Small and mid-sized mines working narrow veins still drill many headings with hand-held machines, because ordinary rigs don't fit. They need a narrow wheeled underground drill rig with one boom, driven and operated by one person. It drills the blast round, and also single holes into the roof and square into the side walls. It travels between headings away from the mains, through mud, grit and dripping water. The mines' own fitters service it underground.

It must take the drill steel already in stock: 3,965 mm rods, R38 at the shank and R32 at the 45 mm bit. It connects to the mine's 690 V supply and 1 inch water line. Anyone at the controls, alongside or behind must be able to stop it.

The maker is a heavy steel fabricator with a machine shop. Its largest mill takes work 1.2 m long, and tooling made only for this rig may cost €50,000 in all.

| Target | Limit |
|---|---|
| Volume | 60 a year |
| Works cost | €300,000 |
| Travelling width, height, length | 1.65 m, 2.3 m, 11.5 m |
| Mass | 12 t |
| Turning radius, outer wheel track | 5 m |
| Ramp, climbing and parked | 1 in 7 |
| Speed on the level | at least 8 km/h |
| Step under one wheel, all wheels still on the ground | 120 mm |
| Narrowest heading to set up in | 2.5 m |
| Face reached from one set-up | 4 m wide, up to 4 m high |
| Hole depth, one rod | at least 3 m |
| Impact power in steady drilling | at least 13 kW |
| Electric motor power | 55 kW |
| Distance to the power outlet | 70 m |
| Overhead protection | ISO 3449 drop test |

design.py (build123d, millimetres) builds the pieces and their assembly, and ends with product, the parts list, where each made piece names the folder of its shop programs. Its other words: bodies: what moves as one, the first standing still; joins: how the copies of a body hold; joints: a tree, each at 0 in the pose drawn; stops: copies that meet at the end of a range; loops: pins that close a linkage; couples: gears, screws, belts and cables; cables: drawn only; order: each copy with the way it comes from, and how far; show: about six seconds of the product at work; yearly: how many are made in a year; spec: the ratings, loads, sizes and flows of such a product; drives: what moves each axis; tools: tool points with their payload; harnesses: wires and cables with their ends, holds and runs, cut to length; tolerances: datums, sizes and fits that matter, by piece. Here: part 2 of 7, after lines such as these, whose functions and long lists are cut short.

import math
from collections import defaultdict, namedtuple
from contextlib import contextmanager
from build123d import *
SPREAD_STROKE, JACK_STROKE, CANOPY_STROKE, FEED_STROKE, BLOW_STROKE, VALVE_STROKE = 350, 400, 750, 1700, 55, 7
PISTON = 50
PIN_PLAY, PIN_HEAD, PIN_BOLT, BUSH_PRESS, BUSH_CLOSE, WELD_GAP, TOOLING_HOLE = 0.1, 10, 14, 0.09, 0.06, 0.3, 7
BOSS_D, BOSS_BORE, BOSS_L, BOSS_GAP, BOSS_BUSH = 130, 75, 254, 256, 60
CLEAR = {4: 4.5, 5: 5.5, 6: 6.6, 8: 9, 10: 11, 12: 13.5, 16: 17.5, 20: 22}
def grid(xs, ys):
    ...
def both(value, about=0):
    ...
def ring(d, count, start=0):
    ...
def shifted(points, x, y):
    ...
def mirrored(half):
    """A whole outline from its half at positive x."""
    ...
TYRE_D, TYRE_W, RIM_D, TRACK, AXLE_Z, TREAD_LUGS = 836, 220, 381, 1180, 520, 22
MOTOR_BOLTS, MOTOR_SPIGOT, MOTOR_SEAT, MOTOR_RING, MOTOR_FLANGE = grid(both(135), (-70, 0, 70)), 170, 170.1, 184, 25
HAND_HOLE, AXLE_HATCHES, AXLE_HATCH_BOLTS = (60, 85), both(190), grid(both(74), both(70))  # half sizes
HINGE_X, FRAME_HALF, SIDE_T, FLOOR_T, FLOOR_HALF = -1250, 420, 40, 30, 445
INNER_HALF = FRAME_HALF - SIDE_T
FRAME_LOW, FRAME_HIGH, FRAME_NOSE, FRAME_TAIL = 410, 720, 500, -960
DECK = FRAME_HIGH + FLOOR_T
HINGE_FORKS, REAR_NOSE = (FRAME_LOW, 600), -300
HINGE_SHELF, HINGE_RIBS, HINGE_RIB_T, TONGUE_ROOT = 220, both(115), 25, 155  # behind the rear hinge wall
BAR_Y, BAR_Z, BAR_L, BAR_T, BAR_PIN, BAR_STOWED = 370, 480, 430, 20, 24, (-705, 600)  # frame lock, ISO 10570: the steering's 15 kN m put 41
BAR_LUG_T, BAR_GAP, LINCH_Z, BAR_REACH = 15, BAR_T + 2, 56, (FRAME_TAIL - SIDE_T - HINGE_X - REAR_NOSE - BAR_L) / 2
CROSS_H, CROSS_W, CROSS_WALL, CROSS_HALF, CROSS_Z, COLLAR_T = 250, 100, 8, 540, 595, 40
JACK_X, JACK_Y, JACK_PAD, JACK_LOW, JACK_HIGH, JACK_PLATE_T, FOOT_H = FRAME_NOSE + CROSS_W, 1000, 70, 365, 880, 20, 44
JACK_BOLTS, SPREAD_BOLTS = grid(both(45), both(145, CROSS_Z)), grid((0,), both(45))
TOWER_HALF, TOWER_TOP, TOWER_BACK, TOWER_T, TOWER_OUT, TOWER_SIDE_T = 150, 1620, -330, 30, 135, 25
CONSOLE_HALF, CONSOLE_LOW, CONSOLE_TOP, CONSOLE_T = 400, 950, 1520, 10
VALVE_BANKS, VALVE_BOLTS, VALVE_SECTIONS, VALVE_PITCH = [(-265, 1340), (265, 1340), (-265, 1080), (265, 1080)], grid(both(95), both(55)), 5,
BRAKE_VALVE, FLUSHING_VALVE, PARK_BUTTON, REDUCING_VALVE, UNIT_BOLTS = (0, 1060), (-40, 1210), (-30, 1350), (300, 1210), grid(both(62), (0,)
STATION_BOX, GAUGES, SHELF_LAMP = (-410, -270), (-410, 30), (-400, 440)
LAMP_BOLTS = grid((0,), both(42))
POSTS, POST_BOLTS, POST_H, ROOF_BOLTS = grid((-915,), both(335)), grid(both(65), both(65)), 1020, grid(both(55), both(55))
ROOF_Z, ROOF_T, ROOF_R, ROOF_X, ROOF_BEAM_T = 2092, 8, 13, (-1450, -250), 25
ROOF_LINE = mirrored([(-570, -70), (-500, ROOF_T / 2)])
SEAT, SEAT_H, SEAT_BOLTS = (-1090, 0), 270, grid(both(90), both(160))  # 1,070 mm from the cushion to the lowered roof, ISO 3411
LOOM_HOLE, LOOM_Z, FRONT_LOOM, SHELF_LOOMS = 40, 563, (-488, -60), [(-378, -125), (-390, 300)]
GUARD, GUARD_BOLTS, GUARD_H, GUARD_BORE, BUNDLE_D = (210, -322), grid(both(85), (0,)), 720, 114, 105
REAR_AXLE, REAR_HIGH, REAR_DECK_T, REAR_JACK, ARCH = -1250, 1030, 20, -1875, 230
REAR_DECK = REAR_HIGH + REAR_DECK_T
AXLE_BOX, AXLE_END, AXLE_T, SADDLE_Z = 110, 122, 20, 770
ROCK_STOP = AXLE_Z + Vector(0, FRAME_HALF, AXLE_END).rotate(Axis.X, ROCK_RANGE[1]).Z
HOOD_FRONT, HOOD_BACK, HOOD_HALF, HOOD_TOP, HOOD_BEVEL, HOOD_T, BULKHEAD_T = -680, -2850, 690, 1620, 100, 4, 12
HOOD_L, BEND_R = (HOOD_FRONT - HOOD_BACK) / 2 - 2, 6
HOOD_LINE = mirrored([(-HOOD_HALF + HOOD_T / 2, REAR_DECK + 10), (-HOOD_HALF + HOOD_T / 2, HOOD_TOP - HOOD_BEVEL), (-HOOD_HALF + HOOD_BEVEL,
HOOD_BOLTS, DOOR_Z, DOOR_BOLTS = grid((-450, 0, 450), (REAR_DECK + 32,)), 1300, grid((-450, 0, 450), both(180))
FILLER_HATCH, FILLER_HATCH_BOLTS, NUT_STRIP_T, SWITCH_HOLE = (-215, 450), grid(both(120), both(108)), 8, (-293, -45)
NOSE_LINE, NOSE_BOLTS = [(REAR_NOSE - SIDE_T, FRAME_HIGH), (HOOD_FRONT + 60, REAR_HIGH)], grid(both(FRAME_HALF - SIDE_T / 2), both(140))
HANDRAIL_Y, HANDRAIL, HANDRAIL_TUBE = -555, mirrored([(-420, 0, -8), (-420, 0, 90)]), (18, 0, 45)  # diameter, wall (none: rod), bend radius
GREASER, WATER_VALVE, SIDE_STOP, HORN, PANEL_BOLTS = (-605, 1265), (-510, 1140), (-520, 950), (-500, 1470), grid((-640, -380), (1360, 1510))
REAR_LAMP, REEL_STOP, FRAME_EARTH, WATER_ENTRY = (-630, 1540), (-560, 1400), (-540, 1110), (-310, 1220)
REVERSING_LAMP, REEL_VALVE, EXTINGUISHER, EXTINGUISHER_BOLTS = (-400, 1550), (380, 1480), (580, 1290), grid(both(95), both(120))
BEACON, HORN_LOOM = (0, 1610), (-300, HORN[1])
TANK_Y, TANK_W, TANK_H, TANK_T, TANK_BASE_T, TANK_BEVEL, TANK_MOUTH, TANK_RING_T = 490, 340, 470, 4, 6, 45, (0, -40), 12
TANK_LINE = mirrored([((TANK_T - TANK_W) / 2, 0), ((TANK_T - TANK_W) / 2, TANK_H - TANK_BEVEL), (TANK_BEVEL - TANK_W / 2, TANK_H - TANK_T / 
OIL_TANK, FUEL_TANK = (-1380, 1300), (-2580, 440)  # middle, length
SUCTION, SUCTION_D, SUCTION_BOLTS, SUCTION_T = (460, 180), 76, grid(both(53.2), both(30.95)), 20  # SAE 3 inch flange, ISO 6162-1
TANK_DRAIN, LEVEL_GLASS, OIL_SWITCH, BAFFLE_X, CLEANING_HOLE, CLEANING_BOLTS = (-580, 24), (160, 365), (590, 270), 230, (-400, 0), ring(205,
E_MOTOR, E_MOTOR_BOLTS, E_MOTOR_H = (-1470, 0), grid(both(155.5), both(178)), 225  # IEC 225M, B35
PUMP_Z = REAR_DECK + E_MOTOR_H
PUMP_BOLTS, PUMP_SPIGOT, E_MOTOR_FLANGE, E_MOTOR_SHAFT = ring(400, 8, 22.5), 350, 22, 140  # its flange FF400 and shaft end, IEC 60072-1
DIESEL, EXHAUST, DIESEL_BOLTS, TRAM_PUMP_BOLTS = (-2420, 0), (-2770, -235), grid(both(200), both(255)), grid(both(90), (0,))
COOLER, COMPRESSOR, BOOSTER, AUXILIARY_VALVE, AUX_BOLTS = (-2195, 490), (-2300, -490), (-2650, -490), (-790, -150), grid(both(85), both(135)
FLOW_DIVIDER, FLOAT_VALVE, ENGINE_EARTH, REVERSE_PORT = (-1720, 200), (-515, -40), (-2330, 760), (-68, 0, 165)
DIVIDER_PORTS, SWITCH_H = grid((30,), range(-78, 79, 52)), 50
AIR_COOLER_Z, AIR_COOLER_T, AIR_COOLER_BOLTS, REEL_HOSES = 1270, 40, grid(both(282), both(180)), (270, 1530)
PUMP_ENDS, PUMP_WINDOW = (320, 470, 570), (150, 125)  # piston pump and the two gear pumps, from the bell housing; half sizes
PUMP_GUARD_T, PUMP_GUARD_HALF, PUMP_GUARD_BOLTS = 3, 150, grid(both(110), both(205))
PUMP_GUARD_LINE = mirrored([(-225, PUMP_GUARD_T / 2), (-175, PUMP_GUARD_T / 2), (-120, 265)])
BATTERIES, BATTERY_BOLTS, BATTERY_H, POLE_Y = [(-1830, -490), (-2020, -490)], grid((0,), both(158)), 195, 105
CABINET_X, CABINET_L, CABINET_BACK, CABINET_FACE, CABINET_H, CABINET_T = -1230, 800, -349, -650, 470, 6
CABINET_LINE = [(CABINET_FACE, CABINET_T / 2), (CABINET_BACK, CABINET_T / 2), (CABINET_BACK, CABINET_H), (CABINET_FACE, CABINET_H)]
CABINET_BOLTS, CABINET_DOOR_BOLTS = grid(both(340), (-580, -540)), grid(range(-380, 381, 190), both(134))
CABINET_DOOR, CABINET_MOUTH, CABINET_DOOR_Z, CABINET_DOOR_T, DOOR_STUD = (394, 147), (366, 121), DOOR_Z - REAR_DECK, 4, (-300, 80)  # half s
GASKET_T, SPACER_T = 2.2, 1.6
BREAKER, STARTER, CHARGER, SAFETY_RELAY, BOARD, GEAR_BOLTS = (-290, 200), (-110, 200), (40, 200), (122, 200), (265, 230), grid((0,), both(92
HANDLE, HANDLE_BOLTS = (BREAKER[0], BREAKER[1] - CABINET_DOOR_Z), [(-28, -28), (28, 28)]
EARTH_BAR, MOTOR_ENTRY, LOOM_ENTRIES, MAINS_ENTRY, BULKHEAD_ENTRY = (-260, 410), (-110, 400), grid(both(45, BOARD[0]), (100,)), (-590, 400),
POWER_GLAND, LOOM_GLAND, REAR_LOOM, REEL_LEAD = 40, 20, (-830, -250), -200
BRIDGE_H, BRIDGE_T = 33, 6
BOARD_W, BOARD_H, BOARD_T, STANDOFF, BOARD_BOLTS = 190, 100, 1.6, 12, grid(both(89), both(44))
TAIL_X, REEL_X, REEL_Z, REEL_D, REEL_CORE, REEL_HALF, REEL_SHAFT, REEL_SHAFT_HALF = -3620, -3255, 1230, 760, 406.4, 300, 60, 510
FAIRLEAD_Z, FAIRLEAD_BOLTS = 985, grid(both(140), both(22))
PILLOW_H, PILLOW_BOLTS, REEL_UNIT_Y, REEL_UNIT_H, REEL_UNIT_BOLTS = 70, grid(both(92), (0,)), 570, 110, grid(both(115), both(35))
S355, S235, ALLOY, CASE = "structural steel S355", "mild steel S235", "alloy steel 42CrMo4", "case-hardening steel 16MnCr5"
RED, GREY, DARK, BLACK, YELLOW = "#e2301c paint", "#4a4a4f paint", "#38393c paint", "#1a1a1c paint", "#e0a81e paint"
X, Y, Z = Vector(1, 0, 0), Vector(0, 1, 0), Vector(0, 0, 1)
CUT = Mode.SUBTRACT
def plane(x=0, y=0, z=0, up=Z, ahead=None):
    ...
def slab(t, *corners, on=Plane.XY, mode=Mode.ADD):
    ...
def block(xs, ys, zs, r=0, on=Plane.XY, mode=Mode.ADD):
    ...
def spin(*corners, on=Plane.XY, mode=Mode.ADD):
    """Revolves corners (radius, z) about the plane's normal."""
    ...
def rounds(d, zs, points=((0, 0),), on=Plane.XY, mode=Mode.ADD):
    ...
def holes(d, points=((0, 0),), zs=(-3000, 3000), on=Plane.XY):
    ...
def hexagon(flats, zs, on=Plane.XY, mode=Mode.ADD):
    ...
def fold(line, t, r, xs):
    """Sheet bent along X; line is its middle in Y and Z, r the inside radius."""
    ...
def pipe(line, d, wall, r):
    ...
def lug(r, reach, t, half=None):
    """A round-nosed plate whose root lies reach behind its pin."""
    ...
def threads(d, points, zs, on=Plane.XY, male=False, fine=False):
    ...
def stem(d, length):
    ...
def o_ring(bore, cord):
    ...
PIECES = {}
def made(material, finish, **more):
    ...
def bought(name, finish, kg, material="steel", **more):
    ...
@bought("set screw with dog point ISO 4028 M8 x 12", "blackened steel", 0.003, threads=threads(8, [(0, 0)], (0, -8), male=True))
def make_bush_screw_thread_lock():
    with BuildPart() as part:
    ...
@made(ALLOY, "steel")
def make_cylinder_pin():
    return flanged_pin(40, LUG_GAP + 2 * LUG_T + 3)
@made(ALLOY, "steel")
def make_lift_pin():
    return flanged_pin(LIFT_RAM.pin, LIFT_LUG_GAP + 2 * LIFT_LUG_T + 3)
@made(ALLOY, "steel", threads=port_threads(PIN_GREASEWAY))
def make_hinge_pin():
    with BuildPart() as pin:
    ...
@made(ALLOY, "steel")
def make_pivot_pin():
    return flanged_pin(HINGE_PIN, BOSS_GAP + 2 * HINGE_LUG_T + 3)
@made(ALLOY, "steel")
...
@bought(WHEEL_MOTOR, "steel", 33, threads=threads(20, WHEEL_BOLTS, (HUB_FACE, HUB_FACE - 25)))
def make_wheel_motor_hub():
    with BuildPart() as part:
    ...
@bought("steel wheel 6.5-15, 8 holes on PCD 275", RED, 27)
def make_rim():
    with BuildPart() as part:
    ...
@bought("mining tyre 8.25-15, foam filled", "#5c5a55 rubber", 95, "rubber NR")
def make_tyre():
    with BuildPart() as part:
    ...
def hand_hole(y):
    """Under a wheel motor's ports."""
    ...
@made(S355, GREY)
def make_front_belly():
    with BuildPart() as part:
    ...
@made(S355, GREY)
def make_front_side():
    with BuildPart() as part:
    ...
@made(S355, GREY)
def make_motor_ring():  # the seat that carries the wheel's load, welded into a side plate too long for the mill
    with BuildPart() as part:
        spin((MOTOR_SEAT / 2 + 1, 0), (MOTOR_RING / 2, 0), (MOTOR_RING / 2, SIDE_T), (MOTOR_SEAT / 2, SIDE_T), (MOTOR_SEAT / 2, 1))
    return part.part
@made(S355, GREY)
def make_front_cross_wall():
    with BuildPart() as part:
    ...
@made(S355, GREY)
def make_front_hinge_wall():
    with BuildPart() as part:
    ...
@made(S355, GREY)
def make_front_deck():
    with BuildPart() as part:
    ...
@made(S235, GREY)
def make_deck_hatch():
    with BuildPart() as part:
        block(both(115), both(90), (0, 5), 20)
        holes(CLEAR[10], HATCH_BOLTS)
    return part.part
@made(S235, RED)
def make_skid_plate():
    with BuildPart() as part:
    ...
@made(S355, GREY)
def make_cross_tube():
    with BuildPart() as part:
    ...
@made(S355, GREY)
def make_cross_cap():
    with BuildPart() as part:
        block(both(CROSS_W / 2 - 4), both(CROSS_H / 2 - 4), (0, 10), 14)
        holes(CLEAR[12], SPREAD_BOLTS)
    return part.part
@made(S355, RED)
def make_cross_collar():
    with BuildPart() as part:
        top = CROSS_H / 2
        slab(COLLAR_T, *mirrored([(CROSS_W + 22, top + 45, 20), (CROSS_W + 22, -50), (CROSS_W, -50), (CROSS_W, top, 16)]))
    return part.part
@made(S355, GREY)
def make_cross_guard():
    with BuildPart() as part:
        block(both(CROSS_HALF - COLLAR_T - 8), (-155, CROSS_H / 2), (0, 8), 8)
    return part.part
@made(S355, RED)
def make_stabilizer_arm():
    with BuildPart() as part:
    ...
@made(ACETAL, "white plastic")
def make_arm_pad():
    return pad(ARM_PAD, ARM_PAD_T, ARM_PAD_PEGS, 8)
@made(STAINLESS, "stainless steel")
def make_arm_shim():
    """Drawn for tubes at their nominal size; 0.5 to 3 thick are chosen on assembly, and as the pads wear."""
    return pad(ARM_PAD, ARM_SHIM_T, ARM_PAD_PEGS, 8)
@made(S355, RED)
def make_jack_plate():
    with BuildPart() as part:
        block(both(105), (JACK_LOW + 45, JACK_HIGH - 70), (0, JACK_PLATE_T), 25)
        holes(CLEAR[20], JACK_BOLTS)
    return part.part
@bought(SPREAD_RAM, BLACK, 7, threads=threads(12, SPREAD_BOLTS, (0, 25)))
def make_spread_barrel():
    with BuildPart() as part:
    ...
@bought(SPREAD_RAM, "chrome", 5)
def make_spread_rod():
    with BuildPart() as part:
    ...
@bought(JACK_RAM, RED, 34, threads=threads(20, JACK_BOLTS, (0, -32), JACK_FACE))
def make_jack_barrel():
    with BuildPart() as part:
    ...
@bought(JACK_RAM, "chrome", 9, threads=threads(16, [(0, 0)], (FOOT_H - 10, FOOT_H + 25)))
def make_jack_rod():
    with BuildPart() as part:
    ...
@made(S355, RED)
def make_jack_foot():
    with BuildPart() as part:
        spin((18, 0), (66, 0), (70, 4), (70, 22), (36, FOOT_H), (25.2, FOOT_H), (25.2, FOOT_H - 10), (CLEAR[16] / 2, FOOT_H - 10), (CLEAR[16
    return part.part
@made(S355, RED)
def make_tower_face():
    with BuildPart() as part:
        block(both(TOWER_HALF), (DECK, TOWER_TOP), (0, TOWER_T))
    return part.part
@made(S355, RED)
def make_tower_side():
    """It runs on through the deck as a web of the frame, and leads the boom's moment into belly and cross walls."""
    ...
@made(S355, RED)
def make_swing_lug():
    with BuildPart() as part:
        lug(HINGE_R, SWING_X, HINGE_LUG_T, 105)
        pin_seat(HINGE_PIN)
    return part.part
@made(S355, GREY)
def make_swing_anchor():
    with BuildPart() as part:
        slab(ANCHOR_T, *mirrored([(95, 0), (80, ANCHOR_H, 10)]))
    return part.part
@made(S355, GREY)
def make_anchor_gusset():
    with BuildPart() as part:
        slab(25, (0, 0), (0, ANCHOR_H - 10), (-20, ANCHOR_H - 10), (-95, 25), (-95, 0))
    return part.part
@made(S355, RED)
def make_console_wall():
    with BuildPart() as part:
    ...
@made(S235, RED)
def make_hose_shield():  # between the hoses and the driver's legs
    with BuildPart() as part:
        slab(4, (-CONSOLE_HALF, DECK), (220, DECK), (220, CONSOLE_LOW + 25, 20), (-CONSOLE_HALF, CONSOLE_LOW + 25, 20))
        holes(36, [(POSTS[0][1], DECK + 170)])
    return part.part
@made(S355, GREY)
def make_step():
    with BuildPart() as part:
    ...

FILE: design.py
@made(S355, RED)
def make_console_shelf():
    with BuildPart() as part:
        block((TOWER_BACK - 150, TOWER_BACK), (-CONSOLE_HALF, 590), (0, CONSOLE_T), 15)
        holes(6, [(x, y + offset) for x, y in (STATION_BOX, GAUGES) for offset, _ in UNIT_BOLTS] + shifted(LAMP_BOLTS, *SHELF_LAMP))
        holes(LOOM_HOLE, SHELF_LOOMS)
    return part.part


@bought("hydraulic valve bank, 5 lever sections, load sensing, 140 l/min, 250 bar", BLACK, 17, "cast iron")
def make_valve_bank():
    with BuildPart() as part:
        block(both(110), both(70), (0, 12), 8)
        for x in (VALVE_PITCH * (k - (VALVE_SECTIONS - 1) / 2) for k in range(VALVE_SECTIONS)):
            block(both(VALVE_PITCH / 2 - 1, x), both(65), (12, 95), 4)
            lever = plane(x, 45, 85, Vector(0, 1.6, 1).normalized())
            spin((0, 0), (5, 0), (5, 100), (13, 110), (13, 135, 8), (0, 135), on=lever)
            rounds(22, (65, 85), [(x, 35), (x, 70)], Plane.XZ)
        holes(CLEAR[10], VALVE_BOLTS)
    return part.part


def unit_foot():
    """The two-bolt foot of a small bought unit."""
    block(both(72), both(22), (0, 6), 8)
    holes(CLEAR[6], UNIT_BOLTS)


def mushroom(x):
    spin((0, 60), (12, 60), (12, 78), (20, 78), (20, 92, 8), (0, 92), on=plane(x))


@bought("brake release solenoid valve 24 V 0.8 A", "zinc steel", 2)
def make_brake_valve():
    with BuildPart() as part:
        unit_foot()
        block(both(40), both(35), (6, 55), 4)
        rounds(40, (55, 110))
    return part.part


@bought("emergency stop button box, 2 NC mushroom, lamp switch, horn button, oil warning lamp, key selector drill - off - tram - start, "
        "1 NO reset that works at off only, 24 V 4 A, IP66", "#d8261c plastic", 0.5, "PC")
def make_station_stop_button():
    with BuildPart() as part:
        unit_foot()
        block(both(50), both(56), (6, 60), 8)
        mushroom(-22)
        rounds(24, (60, 72), [*grid((-22, 26), both(38)), (26, 0)])
    return part.part


def button_box():
    with BuildPart() as part:
        unit_foot()
        block(both(42), both(42), (6, 60), 8)
        mushroom(0)
    return part.part


@bought("emergency stop button box, 2 NC mushroom, 24 V 4 A, IP66", "#d8261c plastic", 0.4, "PC")
def make_stop_button():
    return button_box()


@bought("parking brake switch box, push to set and pull to release, 24 V 4 A, IP66", "#e0a81e plastic", 0.4, "PC")
def make_parking_brake_switch():
    return button_box()


@bought("flushing valve block, ball valves for water 1 inch and air 1/2 inch on one lever", "brass", 2, "brass")
def make_flushing_valve():
    with BuildPart() as part:
        unit_foot()
        block(both(45), both(35), (6, 60), 6)
        rounds(20, (60, 78))
        block(both(10), (-12, 75), (78, 84), 8)
    return part.part


def pedal_valve(heel):
    with BuildPart() as part:
        unit_foot()
        block(both(45), both(35), (6, 55), 6)
        block((-heel, 95), both(45), (0, 10), 15, plane(0, 0, 52, Vector(-0.5, 0, 1).normalized(), Vector(1, 0, 0.5)).rotated((0, 0, -90)))
    return part.part


@bought("hydraulic pilot pedal, rocker forward - reverse, spring centred, 30 bar", BLACK, 3, "cast iron")
def make_tramming_pedal():
    return pedal_valve(85)


@bought("brake pedal valve, reverse modulating, for spring brakes, 30 bar", BLACK, 3, "cast iron")
def make_brake_pedal():
    return pedal_valve(30)


@bought("pressure gauge block, three gauges 63 mm, 250 bar", BLACK, 2)
def make_gauge_block():
    with BuildPart() as part:
        unit_foot()
        block(both(45), both(20), (6, 50), 4)
        block(both(110), both(14), (50, 70), 4)
        rounds(68, both(18), grid((-76, 0, 76), (95,)), Plane.XZ)
    return part.part


@bought("LED work lamp 24 V 40 W, IP69K, on its bracket", "#f4f4ee paint", 1.1, "aluminium")
def make_work_lamp():
    with BuildPart() as part:
        block(both(20), both(54), (0, 6), 6)
        block(both(12), both(16), (6, 45))
        block(both(50), (40, 125), (-15, 35), 16, Plane.YZ)
        block(both(42), (48, 117), (32, 35), 10, Plane.YZ, CUT)
        for y in range(-30, 31, 15):
            block((-32, -15), both(2, y), (55, 112))
        holes(CLEAR[6], LAMP_BOLTS, (0, 6))
    return part.part


@bought("LED reversing lamp with 102 dB reversing alarm, 24 V 22 W, IP69K", "#f4f4ee paint", 0.5, "aluminium")
def make_reversing_lamp():
    with BuildPart() as part:
        unit_foot()
        block(both(48), both(35), (6, 62), 14)
        block(both(41), both(28), (59, 62), 9, mode=CUT)
    return part.part


@bought("LED flashing beacon, amber, 24 V 10 W, IP67, on its foot", "#f0a010 plastic", 0.4, "aluminium")
def make_beacon():
    with BuildPart() as part:
        block(both(20), both(54), (0, 6), 6)
        spin((0, 6), (30, 6), (30, 45), (32, 45), (29, 135, 18), (0, 135))
        holes(CLEAR[6], LAMP_BOLTS)
    return part.part


@bought("operator's seat on pedestal, with belt", "black plastic", 28)
def make_seat():
    with BuildPart() as part:
        block(both(115), both(185), (0, 8), 20)
        block(both(70), both(110), (8, SEAT_H - 90), 25)
        block((-190, 230), both(225), (SEAT_H - 90, SEAT_H), 60)
        block(both(215), (0, 500), (0, 80), 70, plane(-200, 0, SEAT_H - 40, Vector(1, 0, 0.15).normalized(), Y))
        holes(CLEAR[10], SEAT_BOLTS, (0, 8))
    return part.part


CANOPY_RAM = f"hydraulic canopy post cylinder 90/80 x {CANOPY_STROKE}, 210 bar, flanged, with load holding valve"


@bought(CANOPY_RAM, DARK, 34)
def make_canopy_post_barrel():
    with BuildPart() as part:
        block(both(85), both(85), (0, 20), 15)
        rounds(110, (20, POST_H))
        rounds(122, (POST_H - 60, POST_H))
        holes(CLEAR[16], POST_BOLTS)
        holes(90, zs=(60, 60 + PISTON + CANOPY_STROKE))
        holes(80.1, zs=(60, POST_H))
    return part.part


@bought(CANOPY_RAM, "blackened steel", 30)
def make_canopy_post_rod():
    with BuildPart() as part:
        top = ROOF_Z - ROOF_BEAM_T - DECK
        rounds(80, (60, top))
        rounds(89.9, (60, 60 + PISTON))
        block(both(75), both(75), (top - 20, top), 15)
        holes(CLEAR[16], ROOF_BOLTS)
    return part.part


@made(S235, GREY)
def make_canopy_roof():
    with BuildPart() as part:
        fold(ROOF_LINE, ROOF_T, ROOF_R, ROOF_X)
    return part.part


@made(S355, GREY)
def make_canopy_beam():
    with BuildPart() as part:
        block(both(110), both(450), (0, ROOF_BEAM_T), 20)
        holes(16, [p for _, y in POSTS for p in shifted(ROOF_BOLTS, 0, y)])
    return part.part


@made(S355, GREY)
def make_canopy_rib():
    with BuildPart() as part:
        back, front = (x - POSTS[0][0] for x in ROOF_X)
        slab(12, (back + 30, 0), (back + 30, -25), (-150, -85), (150, -85), (front - 30, -25), (front - 30, 0), (111, 0), (111, -ROOF_BEAM_T),
             (-111, -ROOF_BEAM_T), (-111, 0))
    return part.part


@bought("spiral hose guard 130 mm with foot flange", "black plastic", 3, "HDPE")
def make_hose_guard():
    r = GUARD_BORE / 2
    with BuildPart() as part:
        block(both(102), both(70), (0, 8), 25)
        spin((r, 8), *(p for z in range(8, GUARD_H - 40, 44) for p in ((r + 3, z), (r + 8, z + 8), (r + 8, z + 34))), (r + 3, GUARD_H), (r, GUARD_H))
        holes(GUARD_BORE)
        holes(CLEAR[10], GUARD_BOLTS)
    return part.part


# ================================================================ rear frame and axle

def nose_slope(across):
    """The slanted edge of the side plates, in their own frame."""
    low, high = (Vector(*p, across) for p in NOSE_LINE)
    return Plane((low + high) / 2, Z, (high - low).cross(Z))


@made(S235, GREY)
def make_nose_cover():
    with BuildPart() as part:
        block(both(FRAME_HALF), both(205), (0, 5), 15)
        holes(CLEAR[10], NOSE_BOLTS)
    return part.part


@made(S355, GREY)
def make_rear_side():
    with BuildPart() as part:
        slab(SIDE_T, (NOSE_LINE[0][0], FRAME_LOW), *NOSE_LINE, (HOOD_BACK, REAR_HIGH), (HOOD_BACK, 470), (HOOD_BACK + 150, FRAME_LOW),
             *shifted(mirrored([(-ARCH, FRAME_LOW), (-ARCH, FRAME_HIGH, 50), (-110, FRAME_HIGH, 30), (-70, ROCK_STOP)]), REAR_AXLE, 0))
        holes(CLEAR[20], shifted(JACK_BOLTS, REAR_JACK, 0))
        holes(70, [(REAR_JACK, JACK_HIGH - 45)])
        holes(6, shifted(UNIT_BOLTS, *ENGINE_EARTH), (SIDE_T - 18, SIDE_T))
        holes(10, [(0, y) for x, y in NOSE_BOLTS if x > 0], (0, -32), nose_slope(SIDE_T / 2))
    return part.part


@made(S355, GREY)
def make_tail_side():
    with BuildPart() as part:
        top = REEL_Z - PILLOW_H
        slab(SIDE_T, (HOOD_BACK, 470), (HOOD_BACK, REAR_HIGH), (HOOD_BACK - 130, REAR_HIGH), (REEL_X + 140, top), (REEL_X - 140, top), (TAIL_X, 1000), (TAIL_X, 760))
        holes(16, PILLOW_BOLTS, (0, -45), plane(REEL_X, top, SIDE_T / 2, Y))
    return part.part


@made(S355, GREY)
def make_rear_hinge_wall():
    with BuildPart() as part:
        block(both(FRAME_HALF), (FRAME_LOW, FRAME_HIGH), (0, SIDE_T))
        holes(LOOM_HOLE, [(0, LOOM_Z - 30)])
        holes(150, [(240, CROSS_Z)])
    return part.part


@made(S355, GREY)
def make_hinge_shelf():
    """Ties the wall's top edge to both sides; with the two ribs it backs the tongues."""
    with BuildPart() as part:
        block((REAR_NOSE - SIDE_T - HINGE_SHELF, REAR_NOSE - SIDE_T), both(INNER_HALF), (0, FLOOR_T))
        holes(6, [(FLOAT_VALVE[0], FLOAT_VALVE[1] + y) for y, _ in UNIT_BOLTS], (FLOOR_T - 18, FLOOR_T))
    return part.part


@made(S355, GREY)
def make_hinge_rib():
    with BuildPart() as part:
        top = FRAME_HIGH - FLOOR_T
        slab(HINGE_RIB_T, (-20, FRAME_LOW), (0, FRAME_LOW + 20), (0, top), (15 - HINGE_SHELF, top), (-HINGE_SHELF - 90, FRAME_LOW + 20), (-HINGE_SHELF - 90, FRAME_LOW))
    return part.part


@made(S355, GREY)
def make_frame_lock_lug():
    with BuildPart() as part:
        lug(38, BAR_REACH, BAR_LUG_T)
        holes(BAR_PIN + 1)
    return part.part


@made(S355, RED)
def make_frame_lock_bar():
    """Drawn stowed on the front frame's side; pinned between the hinge walls it holds the frame straight."""
    with BuildPart() as part:
        with BuildSketch():
            SlotCenterToCenter(BAR_L, 70)
        extrude(amount=BAR_T)
        holes(BAR_PIN + 1, grid(both(BAR_L / 2), (0,)))
    return part.part


@bought("clevis pin ISO 2341 B 24 x 65", "zinc steel", 0.27)
def make_frame_lock_pin():
    with BuildPart() as part:
        spin((0, -65), (BAR_PIN / 2 - 2, -65), (BAR_PIN / 2, -61), (BAR_PIN / 2, 0), (18, 0), (18, 6), (0, 6))
        holes(6.3, [(0, -LINCH_Z)], on=Plane.YZ)
    return part.part


@bought("linch pin 6 x 42 with spring ring clip, DIN 11023", "zinc steel", 0.02)
def make_linch_pin():
    with BuildPart() as part:
        rounds(6, (-28, BAR_PIN / 2), on=Plane.YZ)
        block((BAR_PIN / 2, BAR_PIN / 2 + 10), both(6), (-14, 3.5), 2)
        with Locations((-3, 0, -11)):
            Torus(20, 1.5)
    return part.part


@made(S355, GREY)
def make_nose_belly():
    with BuildPart() as part:
        block((REAR_AXLE + ARCH, REAR_NOSE + 15), both(FLOOR_HALF), (0, FLOOR_T), 15)
    return part.part


@made(S355, GREY)
def make_engine_belly():
    with BuildPart() as part:
        block((HOOD_BACK + 150, REAR_AXLE - ARCH), both(FRAME_HALF - 15), (0, FLOOR_T), 15)
        holes(16, shifted(DIESEL_BOLTS, *DIESEL))
        holes(80, [DIESEL])
        holes(10, shifted(AUX_BOLTS, *FLOW_DIVIDER))
    return part.part


@made(S355, GREY)
def make_tail_belly():
    with BuildPart() as part:
        block((-800, -20), both(FRAME_HALF - 15), (0, FLOOR_T), 15)
        holes(80, [(-100, 0)])
    return part.part


@made(S355, GREY)
def make_rear_cross_wall():
    with BuildPart() as part:
        block(both(INNER_HALF), (FRAME_LOW, REAR_HIGH), (0, SIDE_T))
        holes(150, grid(both(240), (900,)))
        holes(190, [(0, AXLE_Z + 10)])
    return part.part


@made(S355, GREY)
def make_axle_saddle():
    with BuildPart() as part:
        block(both(ARCH), both(INNER_HALF), (0, SIDE_T))
        block((AXLE_BOX, 2 * ARCH), (-2 * INNER_HALF, -165), (0, SIDE_T), 30, mode=CUT)
    return part.part


@made(S355, GREY)
def make_bumper():
    with BuildPart() as part:
        block(both(FRAME_HALF + 40), (700, 1030), (0, 50), 40)
        holes(80, grid(both(260), (865,)))
        holes(12, shifted(FAIRLEAD_BOLTS, 0, FAIRLEAD_Z))
    return part.part


@bought("four-roller cable fairlead, 300 x 110 window", "zinc steel", 14)
def make_fairlead():  # its rollers are drawn as one with its frame
    with BuildPart() as part:
        block(both(235), (-42, 295), (0, 12), 25)
        block(both(165), (80, 225), (0, 12), 15, mode=CUT)
        rounds(60, both(205), grid((70, 240), (38,)), Plane.YZ)
        rounds(60, (-270, -40), grid(both(180), (92,)), Plane.XZ)
        holes(CLEAR[12], FAIRLEAD_BOLTS)
    return part.part


@made(S355, GREY)
def make_rear_deck():
    with BuildPart() as part:
        block((HOOD_BACK, HOOD_FRONT), both(HOOD_HALF + 10), (0, REAR_DECK_T))
        block((HOOD_BACK + 40, DIESEL[0] + 560), both(295), (0, REAR_DECK_T), 30, mode=CUT)
        holes(150, [(HOOD_FRONT - 130, 200)])
        holes(LOOM_HOLE, [REAR_LOOM])
        holes(6, shifted(UNIT_BOLTS, *AUXILIARY_VALVE))
        holes(16, shifted(E_MOTOR_BOLTS, *E_MOTOR))
        holes(10, [p for unit in (COOLER, COMPRESSOR, BOOSTER) for p in shifted(AUX_BOLTS, *unit)] + shifted(CABINET_BOLTS, CABINET_X, 0))
        holes(10, [p for x, length in (OIL_TANK, FUEL_TANK) for p in shifted(tank_bolts(length), x, TANK_Y)])
        holes(10, [p for battery in BATTERIES for p in shifted(BATTERY_BOLTS, *battery)])
    return part.part


@made(S355, GREY)
def make_hood_rail():
    with BuildPart() as part:
        block(both(6), both(25), both(HOOD_L - 20))
        holes(8, [(z - REAR_DECK - 25, x + side * (HOOD_L / 2 + 1)) for x, z in HOOD_BOLTS for side in (-1, 1)], on=Plane.YZ)
    return part.part


def bulkhead_top():
    return [(HOOD_HALF, HOOD_TOP - HOOD_BEVEL), (HOOD_HALF - HOOD_BEVEL, HOOD_TOP)]


@made(S355, GREY)
def make_front_bulkhead():
    with BuildPart() as part:
        slab(BULKHEAD_T, *mirrored([(FRAME_HALF, REAR_HIGH), (FRAME_HALF, 480), (HOOD_HALF, 480, 40), *bulkhead_top()]))
        holes(6, [p for unit in (GREASER, WATER_VALVE, SIDE_STOP) for p in shifted(UNIT_BOLTS, *unit)])
        holes(8, PANEL_BOLTS)
        holes(36, [WATER_ENTRY])
        holes(LOOM_HOLE, [HORN_LOOM])
        holes(8, [(y, PUMP_Z + z) for z, y in PUMP_GUARD_BOLTS])
        block(both(PUMP_WINDOW[0]), both(PUMP_WINDOW[1], PUMP_Z), (0, BULKHEAD_T), 30, mode=CUT)
        block((-610, -410), (1375, 1525), (0, BULKHEAD_T), 20, mode=CUT)
    return part.part


@made(S235, GREY)
def make_pump_guard():
    """Covers the gear pumps and their hoses, which stand out through the bulkhead behind the seat."""
    with BuildPart() as part:
        fold(PUMP_GUARD_LINE, PUMP_GUARD_T, 4, both(PUMP_GUARD_HALF))
        holes(CLEAR[8], PUMP_GUARD_BOLTS)
    return part.part


@made(S235, GREY)
def make_pump_guard_top():
    with BuildPart() as part:
        (foot, low), (tip, high) = PUMP_GUARD_LINE[1:3]
        slab(PUMP_GUARD_T, *mirrored([(-foot - 1.6, low), (-tip - 1.3, high - PUMP_GUARD_T / 2, 4)]))
    return part.part


@made(S235, RED)
def make_service_panel():
    with BuildPart() as part:
        slab(6, (-665, 1335, 10), (-355, 1335, 10), (-355, 1570, 10), (-620, 1570), (-665, 1525))
        holes(CLEAR[8], PANEL_BOLTS)
        holes(6, shifted(UNIT_BOLTS, *HORN))
    return part.part


@made(S355, GREY)
def make_rear_bulkhead():
    with BuildPart() as part:
        slab(BULKHEAD_T, *mirrored([(HOOD_HALF, REAR_HIGH), *bulkhead_top()]))
        for z in range(1100, 1500, 50):
            block(both(260), (z, z + 24), (0, BULKHEAD_T), 10, mode=CUT)
        holes(6, [p for unit in (REEL_STOP, FRAME_EARTH, REVERSING_LAMP, REEL_VALVE) for p in shifted(UNIT_BOLTS, *unit)])
        holes(8, shifted(EXTINGUISHER_BOLTS, *EXTINGUISHER))
        holes(POWER_GLAND + 0.5, [BULKHEAD_ENTRY])
        holes(CLEAR[8], shifted(AIR_COOLER_BOLTS, 0, AIR_COOLER_Z))
        holes(56, [REEL_HOSES])
    return part.part


@made(S355, GREY)
def make_lamp_shelf():
    with BuildPart() as part:
        block((-90, 0), both(60), (0, 10), 8)
        holes(6, shifted(LAMP_BOLTS, -50, 0))
    return part.part


@made(S355, GREY)
def make_axle_web():
    with BuildPart() as part:
        block(both(INNER_HALF), both(AXLE_BOX - AXLE_T), (0, AXLE_T))
        holes(BOSS_D + WELD_GAP)
    return part.part


@made(S355, GREY)
def make_axle_flange():
    with BuildPart() as part:
        block(both(AXLE_BOX + 10), both(INNER_HALF), (0, AXLE_T))
        holes(70, grid((0,), (-170, 0, 170)))
    return part.part


@made(S355, GREY)
def make_axle_floor():
    with BuildPart() as part:
        block(both(AXLE_BOX + 10), both(INNER_HALF), (0, AXLE_T))
        holes(60)
        for y in AXLE_HATCHES:
            hand_hole(y)
            holes(8, shifted(AXLE_HATCH_BOLTS, 0, y))
    return part.part


@made(S235, GREY)
def make_axle_hatch():
    with BuildPart() as part:
        block(both(HAND_HOLE[0] + 30), both(HAND_HOLE[1] + 15), (0, 5), 20)
        holes(CLEAR[8], [*AXLE_HATCH_BOLTS, (0, 0)])  # the middle one drains the axle
    return part.part


@made(S355, GREY)
def make_axle_end():
    with BuildPart() as part:
        block(both(170), both(AXLE_END), (0, SIDE_T), 25)
        holes(MOTOR_SEAT)
        holes(16, MOTOR_BOLTS)
        holes(TOOLING_HOLE, grid(both(100), both(80)))
    return part.part


@made(S355, GREY)
def make_axle_shelf():
    with BuildPart() as part:
        slab(SIDE_T, (0, -85), (115, -85, 10), (115, 85, 10), (0, 85))
    return part.part


@made(S355, GREY)
def make_axle_gusset():
    with BuildPart() as part:
        slab(15, (0, 0), (110, 0), (110, 20), (10, 2 * (AXLE_BOX - AXLE_T) - SIDE_T), (0, 2 * (AXLE_BOX - AXLE_T) - SIDE_T))
    return part.part


# ================================================================ hoods, tanks, power packs and cabinet

@made(S235, RED)
def make_hood():
    with BuildPart() as part:
        fold(HOOD_LINE, HOOD_T, BEND_R, both(HOOD_L / 2))
        block(both(425), both(155, DOOR_Z), both(HOOD_HALF + 1), 30, Plane.XZ, CUT)
        holes(CLEAR[8], HOOD_BOLTS + shifted(DOOR_BOLTS, 0, DOOR_Z), on=Plane.XZ)
        block(both(145, FILLER_HATCH[0]), both(85, FILLER_HATCH[1]), (HOOD_TOP - 10, HOOD_TOP + 1), 30, mode=CUT)
        holes(CLEAR[8], shifted(FILLER_HATCH_BOLTS, *FILLER_HATCH))
        holes(HANDRAIL_TUBE[0], [(HANDRAIL[k][0], HANDRAIL_Y) for k in (0, -1)])
        for x in range(-300, 301, 60):
            block(both(10, x), both(250), (HOOD_TOP - 10, HOOD_TOP + 1), 8, mode=CUT)
    return part.part


def door_plate(louvres):
    block(both(475), both(200), (0, 3), 25)
    holes(CLEAR[8], DOOR_BOLTS)
    for x, y in grid(louvres, range(-120, 121, 40)):
        block(both(110, x), both(5, y), (0, 3), 4, mode=CUT)


@made(S235, RED)
def make_hood_door():
    with BuildPart() as part:
        door_plate((-270, 0, 270))
    return part.part


@made(S235, RED)
def make_switch_door():
    """A hand reaches the main breaker's handle through it, and through the other, turned over, the battery isolator."""
    with BuildPart() as part:
        door_plate((0, 270))
        holes(140, [SWITCH_HOLE])
    return part.part


@bought("star knob 40 mm with stud M8 x 16, DIN 6336", "black plastic", 0.03, "PA6", threads=threads(8, [(0, 0)], (0, -16), male=True))
def make_star_knob():
    with BuildPart() as part:
        spin((0, -16), (4, -16), (4, 0), (9, 0), (9, 12), (20, 15), (20, 25, 3), (0, 25))
        holes(11, ring(44, 7))
    return part.part


@made(S235, RED)
def make_filler_hatch():
    with BuildPart() as part:
        block(both(165), both(125), (0, 3), 25)
        holes(CLEAR[8], FILLER_HATCH_BOLTS)
    return part.part


def nut_strip(bolts):
    with BuildPart() as part:
        block(both(max(bolts)[0] + 15), both(13), (0, NUT_STRIP_T), 4)
        holes(8, [(x, 0) for x, y in bolts if y > 0])
    return part.part


@made(S235, RED)
def make_door_nut_strip():
    return nut_strip(DOOR_BOLTS)


@made(S235, RED)
def make_hatch_nut_strip():
    return nut_strip(FILLER_HATCH_BOLTS)


@made(S235, YELLOW)
def make_handrail():
    with BuildPart() as part:
        pipe(HANDRAIL, *HANDRAIL_TUBE)
    return part.part


def tank_bolts(length):
    return grid(both(length / 2 + 22), both(120))


def tank_base(length):
    with BuildPart() as part:
        block(both(length / 2 + 40), both(TANK_W / 2 + 8), (0, TANK_BASE_T), 10)
        holes(CLEAR[10], tank_bolts(length))
    return part.part


def tank_shell(length):
    with BuildPart() as part:
        fold(TANK_LINE, TANK_T, BEND_R, both(length / 2))
        holes(70, [TANK_MOUTH])
    return part.part


@made(S235, GREY)
def make_oil_tank_base():
    return tank_base(OIL_TANK[1])


@made(S235, GREY)
def make_oil_tank_shell():
    with BuildPart() as part:
        add(tank_shell(OIL_TANK[1]))
        holes(160, [CLEANING_HOLE])
        holes(SUCTION_D, [SUCTION], (0, TANK_W), Plane.XZ)
        holes(22, [TANK_DRAIN, OIL_SWITCH], (0, TANK_W), Plane.XZ)
        holes(22, [LEVEL_GLASS], (0, -TANK_W), Plane.XZ)
    return part.part


@made(S235, GREY)
def make_fuel_tank_base():
    return tank_base(FUEL_TANK[1])


@made(S235, GREY)
def make_fuel_tank_shell():
    return tank_shell(FUEL_TANK[1])


@made(S235, GREY)
def make_tank_end():
    with BuildPart() as part:
        slab(TANK_T, *mirrored([(TANK_W / 2 - TANK_T, 0), (TANK_W / 2 - TANK_T, TANK_H - TANK_BEVEL - 1, BEND_R),
                        (TANK_W / 2 - TANK_BEVEL - 1, TANK_H - TANK_T, BEND_R)]))
    return part.part


@made(S235, GREY)
def make_tank_baffle():
    with BuildPart() as part:
        slab(TANK_T, *mirrored([(70, 0), (TANK_W / 2 - TANK_T, 110), (TANK_W / 2 - TANK_T, 330)]))
    return part.part


@made(S235, GREY)
def make_suction_flange():
    with BuildPart() as part:
        block(both(72), both(60), (0, SUCTION_T), 15)
        holes(SUCTION_D)
        holes(16, SUCTION_BOLTS)
    return part.part


@bought("suction shut-off valve 3 inch, SAE flange, with hose tail", BLACK, 2, "cast iron")
def make_suction_valve():
    with BuildPart() as part:
        block(both(70), both(52), (0, 14), 15)
        rounds(90, (14, 80))
        block(both(9), (40, 125), (38, 48), 4)
        holes(SUCTION_D)
        seal_groove(80)
        holes(CLEAR[16], SUCTION_BOLTS)
    return part.part


@made(S235, GREY, threads=threads(18, [(0, 0)], (0, TANK_RING_T), fine=True))
def make_tank_boss():
    with BuildPart() as part:
        rounds(40, (0, TANK_RING_T))
        holes(18)
    return part.part


@bought("oil level sight glass M18 x 1.5, thread sealed", "brass", 0.02, "brass", threads=stem(18, 9))
def make_level_glass():
    with BuildPart() as part:
        rounds(18, (-9, 0))
        hexagon(22, (0, 5))
        holes(13, zs=(3, 5))
    return part.part


@made(S235, GREY)
def make_cleaning_ring():
    with BuildPart() as part:
        rounds(230, (0, TANK_RING_T))
        holes(160)
        holes(8, CLEANING_BOLTS)
    return part.part


@bought("tank cleaning cover 230 mm, cast, with O-ring groove", "aluminium", 1, "aluminium")
def make_cleaning_cover():
    with BuildPart() as part:
        spin((0, 0), (115, 0), (115, 10), (85, 10), (70, 16), (0, 16))
        seal_groove(170)
        holes(CLEAR[8], CLEANING_BOLTS)
    return part.part


@made(S235, GREY)
def make_tank_ring():
    with BuildPart() as part:
        rounds(150, (0, TANK_RING_T))
        holes(74)
        holes(6, UNIT_BOLTS)
    return part.part

PIECES["Tank seal"] = {"bought": "ORING 80x3"}
PIECES["Cleaning seal"] = {"bought": "ORING 170x3"}


def make_tank_seal():
    return o_ring(80, 3)


def make_cleaning_seal():
    return o_ring(170, 3)


def seal_groove(bore):
    spin((bore / 2 - 0.5, 0), (bore / 2 + 3.5, 0), (bore / 2 + 3.5, 2.4), (bore / 2 - 0.5, 2.4), mode=CUT)


def tank_head(bowl):
    with BuildPart() as part:
        rounds(144, (0, 6))
        spin((0, 30 - TANK_H), (16, 30 - TANK_H), (16, -bowl), (34, -bowl), (34, 6), (45, 6), (45, 70, 10), (0, 70))
        rounds(40, (0, 70), [(0, 36)], Plane.XZ)
        seal_groove(80)
        holes(CLEAR[6], UNIT_BOLTS)
    return part.part


@bought("tank-top suction and return filter, 10 micron, with breather", "aluminium", 5, "aluminium")
def make_oil_filter():
    return tank_head(260)


@bought("fuel filler with strainer and pick-up pipe", BLACK, 1.5)
def make_fuel_filler():
    return tank_head(100)


E_MOTOR_FACE, BELL_END = plane(305, 0, E_MOTOR_H, X), plane(z=E_MOTOR_SHAFT + 30)
PUMP_MOTOR = "induction motor 55 kW 690 V 57 A 1480 rpm, IEC 225M B35"
PUMP_SET = "pump set with bell housing and coupling: piston pump 100 cm3 load sensing, gear pumps 63 and 16 cm3, one 3 inch inlet, relief valves, and a control that holds their summed power to 55 kW"


def keyed_shaft(play, zs, on=Plane.XY, mode=Mode.ADD):
    """IEC 225 shaft end: 60 across, with its key 18 x 11."""
    rounds(60 + 2 * play, zs, on=on, mode=mode)
    block(both(9 + play), (0, 34 + play), (10, zs[1]), on=on, mode=mode)


@bought(PUMP_MOTOR, "#3c5a78 paint", 270, "cast iron")
def make_electric_motor():
    with BuildPart() as part:
        spin((0, 0), (222, 0), (222, -E_MOTOR_FLANGE), (160, -E_MOTOR_FLANGE), (160, -60), (175, -60), (175, -560), (205, -560), (205, -710, 45), (0, -710), on=E_MOTOR_FACE)
        rounds(PUMP_SPIGOT, (0, 5), on=E_MOTOR_FACE)
        with Locations(E_MOTOR_FACE.offset(-310)), PolarLocations(185, 17, -30, 255):
            Box(36, 8, 480)
        block(both(190), both(205), (0, 25), 15)
        block(both(170), both(90), (25, 80))
        block((-20, 200), both(100), (E_MOTOR_H + 160, E_MOTOR_H + 310), 15)
        holes(CLEAR[16] + 1, E_MOTOR_BOLTS, (0, 25))
        holes(18.5, PUMP_BOLTS, (0, -E_MOTOR_FLANGE), E_MOTOR_FACE)
        holes(60.1, zs=(-620.1, 5), on=E_MOTOR_FACE)
        holes(241, zs=(-460.1, -159.9), on=E_MOTOR_FACE)
    return part.part


@bought(PUMP_MOTOR, "steel", 120)
def make_electric_motor_rotor():
    with BuildPart() as part:
        keyed_shaft(0, (-620, E_MOTOR_SHAFT), E_MOTOR_FACE)
        rounds(240, (-460, -160), on=E_MOTOR_FACE)
    return part.part


@bought(PUMP_SET, BLACK, 98, "cast iron")
def make_drilling_pump():
    with BuildPart() as part:
        spin((0, 0), (222, 0), (222, 22), (182, 22), (105, BELL_END.origin.Z), (0, BELL_END.origin.Z))
        block(both(95), both(100), (0, PUMP_ENDS[0]), 35, BELL_END)
        block(both(40), (90, 150), (60, 220), 6, BELL_END)
        block(both(65), both(80), PUMP_ENDS[:2], 25, BELL_END)
        block(both(48), both(58), PUMP_ENDS[1:], 22, BELL_END)
        holes(CLEAR[16], PUMP_BOLTS)
        holes(PUMP_SPIGOT + 0.05, zs=(0, 6))
        holes(160, zs=(0, E_MOTOR_SHAFT + 15))
        holes(40.1, zs=(-15, PUMP_ENDS[2] - 19.9), on=BELL_END)
        holes(120.2, zs=(69.9, 130.1), on=BELL_END)
    return part.part


@bought(PUMP_SET, "steel", 12)
def make_drilling_pump_shaft():
    with BuildPart() as part:
        rounds(110, (40, E_MOTOR_SHAFT + 12))
        rounds(40, (-18, PUMP_ENDS[2] - 20), on=BELL_END)
        rounds(120, (70, 130), on=BELL_END)
        keyed_shaft(0.02, (0, E_MOTOR_SHAFT + 1), mode=CUT)
    return part.part


DIESEL_FACE = plane(330, 0, 250, X)


@bought("diesel engine 52 kW, 4 cylinders, with cooler, lagged exhaust purifier and silencer, starter, alternator, starter relay, "
        "24 V 1 A fuel solenoid, outlet fused 10 A and rubber mounts", "#6b7076 paint", 330, "cast iron", threads=threads(16, TRAM_PUMP_BOLTS, (0, -30), DIESEL_FACE))
def make_diesel_engine():
    with BuildPart() as part:
        for x in both(200):
            block(both(35, x), both(285), (0, 20), 12)
        block((-250, 240), both(120), (20, 160), 30)
        block((-270, 250), both(155), (160, 520), 25)
        block((-255, 235), both(100), (520, 660), 35)
        spin((0, 0), (150, 0), (205, -40), (205, -90), (0, -90), on=DIESEL_FACE)
        rounds(380, (-310, -270), [(0, 560)], Plane.YZ)
        block((-380, -310), both(260), (300, 1060), 10)
        rounds(170, (-200, 220), grid(both(140), (800,)), Plane.YZ)
        rounds(60, (450, 760), grid((0,), both(160)))
        rounds(110, (-50, 170), [(-195, 330)], Plane.YZ)
        holes(CLEAR[16], DIESEL_BOLTS, (0, 20))
        holes(16, TRAM_PUMP_BOLTS, (0, -30), DIESEL_FACE)
    return part.part


@bought("hydrostatic piston pump 78 cm3, 350 bar, with 30 bar charge pump, steering pump, loop flushing and relief valves, SAE C flange", BLACK, 50, "cast iron",
        threads=threads(10, [(0, 0)], (0, -12), plane(*REVERSE_PORT, -X), fine=True))
def make_tramming_pump():
    with BuildPart() as part:
        block(both(112), both(70), (0, 20), 40)
        block(both(68), both(90), (20, 200), 25)
        block(both(45), (80, 135), (50, 170), 6)
        holes(CLEAR[16], TRAM_PUMP_BOLTS)
        holes(10, zs=(-12, 0), on=plane(*REVERSE_PORT, -X))  # gauge port of the reverse pilot
    return part.part


def aux_foot():
    block(both(105), both(155), (0, 8), 12)
    holes(CLEAR[10], AUX_BOLTS)


@bought("water-cooled plate oil cooler 30 kW", "stainless steel", 32)
def make_oil_cooler():
    with BuildPart() as part:
        aux_foot()
        block(both(65), both(105), (8, 420), 12)
        rounds(44, (105, 135), grid(both(30), (80, 350)), Plane.XZ)  # water, oil
    return part.part


@bought("hydraulically driven compressor 0.6 m3/min 6 bar, with receiver and shank oiler", "#3c5a78 paint", 75, "cast iron")
def make_compressor():
    with BuildPart() as part:
        aux_foot()
        block(both(60), both(90), (8, 60))
        spin((0, -170), (95, -170, 50), (95, 170, 50), (0, 170), on=plane(0, 0, 130, X))
        block(both(85), both(70), (210, 330), 20)
        for z in range(330, 420, 18):
            rounds(80, (z, z + 18))
            rounds(130, (z + 10, z + 18))
    return part.part


@bought("hydraulically driven water booster pump 66 l/min 15 bar", "stainless steel", 38)
def make_water_pump():
    with BuildPart() as part:
        aux_foot()
        spin((0, 8), (85, 8), (85, 90), (65, 100), (65, 280), (85, 290), (85, 310), (45, 320), (45, 430, 10), (0, 430))
        rounds(50, (0, 130), [(0, 50)], Plane.XZ)
        rounds(44, (0, 100), [(0, 285)], Plane.YZ)
    return part.part


def valve_block():
    with BuildPart() as part:
        unit_foot()
        block(both(48), both(35), (6, 75), 4)
        rounds(26, (75, 105), grid(both(24), (0,)))
    return part.part


@bought("auxiliary valve block: flow regulators for compressor and water pump, with relief valve, 25 l/min", "zinc steel", 3.5)
def make_auxiliary_valve():
    return valve_block()


@bought("cable reel valve block: winds at a set tension, pays out over its relief valve, locks without pressure, 30 l/min", "zinc steel", 3.5)
def make_reel_valve():
    return valve_block()


@bought("axle float valve block: two seat valves, opened by 30 bar of pilot pressure, with damping orifices, 350 bar, 60 l/min", "zinc steel", 3.5)
def make_axle_float_valve():
    return valve_block()


@bought("pressure reducing and relieving valve, sealed at 70 bar, with reverse check valve, 40 l/min", "zinc steel", 3.5)
def make_reducing_valve():
    return valve_block()


@bought("four-way flow divider and combiner for wheel motors, 200 l/min, 420 bar, with make-up valves and orifices for cornering", BLACK, 24, "cast iron")
def make_flow_divider():
    with BuildPart() as part:
        aux_foot()
        block(both(70), both(105), (8, 120), 8)
        rounds(34, (120, 140), [(-38, 0), *DIVIDER_PORTS])
    return part.part


@bought("air-cooled oil cooler core 520 x 400 x 40, 15 kW at 50 K, with cold bypass valve", BLACK, 9, "aluminium", threads=threads(8, AIR_COOLER_BOLTS, (0, 20)))
def make_air_oil_cooler():  # without the fins between its tubes
    with BuildPart() as part:
        block(both(262), both(200), (2, AIR_COOLER_T))
        for x in both(282):
            block(both(20, x), both(200), (0, AIR_COOLER_T))
        for y in range(-180, 181, 30):
            block(both(258), both(9, y), (0, AIR_COOLER_T), mode=CUT)
        holes(8, AIR_COOLER_BOLTS, (0, 20))
    return part.part


def screw_in_switch(d, reach):
    with BuildPart() as part:
        rounds(d, (-reach, 0))
        hexagon(24, (0, 18))
        rounds(23, (18, SWITCH_H))
    return part.part


@bought("oil temperature switch M18 x 1.5, thread sealed, closes at 80 C, 24 V 4 A, IP67", "brass", 0.12, "brass", threads=stem(18, 20))
def make_oil_temperature_switch():
    return screw_in_switch(18, 20)


@bought("pressure switch M10 x 1 with face seal, closes at 4 bar, 24 V 4 A, IP67", "zinc steel", 0.09, threads=stem(10, 8))
def make_reverse_switch():
    return screw_in_switch(10, 8)


@bought("powder fire extinguisher 6 kg in its vehicle bracket", RED, 11)
def make_fire_extinguisher():
    with BuildPart() as part:
        block(both(110), both(140), (0, 5), 12)
        block(both(40), both(130), (5, 30))
        spin((0, -230), (80, -230, 15), (80, 170, 60), (16, 180), (16, 240), (0, 240), on=plane(0, 0, 95, Y))
        block((-25, 85), (230, 245), both(12, 95), 4)
        holes(CLEAR[8], EXTINGUISHER_BOLTS)
    return part.part


@bought("lead battery 12 V 90 Ah in hold-down tray", "black plastic", 25, "PP")
def make_battery():
    with BuildPart() as part:
        block(both(88), both(174), (0, 8), 8)
        block(both(86), both(140), (8, BATTERY_H), 8)
        rounds(18, (BATTERY_H, BATTERY_H + 17), grid((0,), both(POLE_Y)))
        holes(CLEAR[10], BATTERY_BOLTS)
    return part.part


@bought("lockable battery post isolator switch 24 V with main fuse 200 A and pole clamp", "#d8261c plastic", 0.3, "PA6-GF30 V0")
def make_battery_isolator():
    with BuildPart() as part:
        block((-20, 40), (-22, 22), (0, 17), 6)
        block(both(20), (-45, -12), (0, 42), 4)
        rounds(36, (45, 75), [(0, 22)], Plane.XZ)
        holes(18, zs=(0, 17))
    return part.part


@bought("central greasing unit, hand pumped", "#b9bcc0 paint", 2, "aluminium")
def make_greasing_unit():
    with BuildPart() as part:
        unit_foot()
        block(both(52), both(58), (6, 85), 10)
    return part.part


@bought("water pressure regulator with flow guard, 1 inch", "brass", 3, "brass")
def make_water_valve():
    with BuildPart() as part:
        unit_foot()
        block(both(48), both(38), (6, 70), 10)
        rounds(40, both(85), [(0, 58)], Plane.YZ)
        rounds(50, (70, 105))
    return part.part


@bought("electric disc horn 150 mm, 24 V 1.5 A, 112 dB, IP67", RED, 1.2)
def make_horn():
    with BuildPart() as part:
        unit_foot()
        spin((0, 6), (35, 6), (35, 50), (75, 65), (75, 80), (40, 98), (0, 102))
    return part.part


@made(S235, "#b9bcc0 paint")
def make_cabinet():
    with BuildPart() as part:
        fold(CABINET_LINE, CABINET_T, BEND_R, both(CABINET_L / 2))
        holes(CLEAR[10], CABINET_BOLTS, (0, CABINET_T))
        back = plane(0, CABINET_BACK, 0, -Y)
        holes(6, [p for unit in (BREAKER, STARTER, CHARGER, SAFETY_RELAY) for p in shifted(GEAR_BOLTS, *unit)], both(CABINET_T), back)
        holes(6, shifted(UNIT_BOLTS, *EARTH_BAR), both(CABINET_T), back)
        holes(POWER_GLAND + 0.5, [MOTOR_ENTRY], both(CABINET_T), back)
        holes(LOOM_GLAND + 0.5, LOOM_ENTRIES, both(CABINET_T), back)
        holes(STANDOFF_SHANK, shifted(BOARD_BOLTS, *BOARD), both(CABINET_T), back)
    return part.part


@made(S235, "#b9bcc0 paint")
def make_cabinet_end():
    with BuildPart() as part:
        block((CABINET_FACE, CABINET_BACK + 8), (0, CABINET_H + 8), (0, CABINET_T))
    return part.part


@made(S235, "#b9bcc0 paint")
def make_cabinet_gland_end():
    with BuildPart() as part:
        add(make_cabinet_end())
        holes(POWER_GLAND + 0.5, [MAINS_ENTRY])
    return part.part


@made(S235, "#b9bcc0 paint")
def make_cabinet_face():
    with BuildPart() as part:
        block(both(CABINET_L / 2 + CABINET_T), (-CABINET_DOOR_Z, CABINET_H + 8 - CABINET_DOOR_Z), (0, CABINET_T))
        block(*map(both, CABINET_MOUTH), (0, CABINET_T), 10, mode=CUT)
        holes(6, CABINET_DOOR_BOLTS)
    return part.part


@made("foam", "black rubber")
def make_cabinet_gasket():
    with BuildPart() as part:
        block(*map(both, CABINET_DOOR), (0, GASKET_T), 8)
        block(*map(both, CABINET_MOUTH), (0, GASKET_T), 10, mode=CUT)
        holes(12.2, CABINET_DOOR_BOLTS)
    return part.part


@made(S235, "#b9bcc0 paint")
def make_cabinet_door():
    with BuildPart() as part:
        block(*map(both, CABINET_DOOR), (0, CABINET_DOOR_T), 8)
        holes(CLEAR[6], CABINET_DOOR_BOLTS)
        holes(6, [DOOR_STUD])
        holes(5, shifted(HANDLE_BOLTS, *HANDLE))
        holes(22.5, [HANDLE])
    return part.part


PIECES["Gasket spacer"] = {"bought": "ISO7089 M6"}
PIECES["Earth stud"] = {"bought": "STUD M6x20"}
PIECES["Earth nut"] = {"bought": "ISO7040 M6"}


def make_gasket_spacer():
    with BuildPart() as part:
        rounds(12, (0, SPACER_T))
        holes(6.4)
    return part.part


def make_earth_stud():
    with BuildPart() as part:
        rounds(6, (0, 20))
    return part.part


def make_earth_nut():
    with BuildPart() as part:
        hexagon(10, (0, 5.2))
        rounds(9, (5.2, 7))
        holes(6)
    return part.part


def switchgear(width, depth):
    with BuildPart() as part:
        block(both(width / 2), both(102), (0, 6), 4)
        block(both(width / 2), both(80), (6, depth - 20), 4)
        block(both(width / 2 - 8), both(35), (depth - 20, depth), 4)
        holes(CLEAR[6], GEAR_BOLTS)
    return part.part


@bought("circuit breaker 690 V 80 A with earth-fault and phase relay, rotary drive and door shaft", "#2c2c2e plastic", 3.3, "PA6-GF30 V0")
def make_main_breaker():
    with BuildPart() as part:
        add(switchgear(110, 110))
        block(both(4), both(4), (110, CABINET_BACK - CABINET_FACE + 15))
    return part.part


@bought("door-coupled rotary handle, lockable, holds the door shut when on, IP65", "#d8261c plastic", 0.2, "PA6-GF30 V0")
def make_breaker_handle():  # its grip is drawn as one with its plate
    with BuildPart() as part:
        block(both(37), both(37), (0, 8), 6)
        rounds(22, (-12, 0))
        rounds(50, (8, 13))
        block(both(32), both(7), (13, 24), 5)
        block(both(4.1), both(4.1), (-12, 8), mode=CUT)
        holes(CLEAR[5], HANDLE_BOLTS)
    return part.part


@bought("safety relay 24 V, two channels with cross-short detection, monitored reset, four force-guided NO paths of 6 A, EN ISO 13849-1 category 4", "#e0c01e plastic", 0.4, "PA6-GF30 V0")
def make_safety_relay():
    return switchgear(50, 115)


@bought("motor starter 55 kW 690 V with contactors, overload relay, outlet fused 4 A and 24 V 0.5 A coil", "#d8d8d4 plastic", 7, "PA6-GF30 V0")
def make_motor_starter():
    return switchgear(190, 150)


@bought("battery charger 690 V to 24 V 8 A, fused", "aluminium", 3, "aluminium")
def make_charger():
    return switchgear(80, 130)


@bought("earth stud bar, brass, three terminals 35 mm2", "brass", 0.6, "brass")
def make_earth_bar():
    with BuildPart() as part:
        unit_foot()
        block(both(45), both(12), (6, 30), 3)
    return part.part


def gland_thread(d, zs, male):
    return [{"male": male, "d": d, "pitch": 1.5, "from": (0, 0, zs[0]), "to": (0, 0, zs[1])}]


def gland_body(d, bore, reach):
    with BuildPart() as part:
        spin((0, -reach), (d / 2, -reach), (d / 2, 8), (d / 2 + 2, 8), (d / 2 + 2, d / 2 + 15, 5), (0, d / 2 + 15))
        hexagon(d + 5, (0, 5))
        holes(bore)
    return part.part


def gland_nut(d):
    with BuildPart() as part:
        hexagon(d + 6, (0, 5))
        holes(d)
    return part.part


@bought("cable gland M40 x 1.5, IP68, EN 62444", "brass", 0.2, "brass", threads=gland_thread(POWER_GLAND, (0, -18), True))
def make_power_gland():
    return gland_body(POWER_GLAND, 22.5, 18)


@bought("gland locknut M40 x 1.5", "brass", 0.03, "brass", threads=gland_thread(POWER_GLAND, (0, 5), False))
def make_power_gland_nut():
    return gland_nut(POWER_GLAND)


@bought("cable gland M20 x 1.5, IP68, EN 62444", "brass", 0.05, "brass", threads=gland_thread(LOOM_GLAND, (0, -11), True))
def make_loom_gland():
    return gland_body(LOOM_GLAND, 12.6, 11)


@bought("gland locknut M20 x 1.5", "brass", 0.01, "brass", threads=gland_thread(LOOM_GLAND, (0, 5), False))
def make_loom_gland_nut():
    return gland_nut(LOOM_GLAND)


@made(S235, GREY)
def make_cable_bridge():
    with BuildPart() as part:
        slab(BRIDGE_T, *mirrored([(30, 0), (25, BRIDGE_H, 6)]))
        block(both(16), (10, BRIDGE_H - 7), (0, BRIDGE_T), 4, mode=CUT)
    return part.part
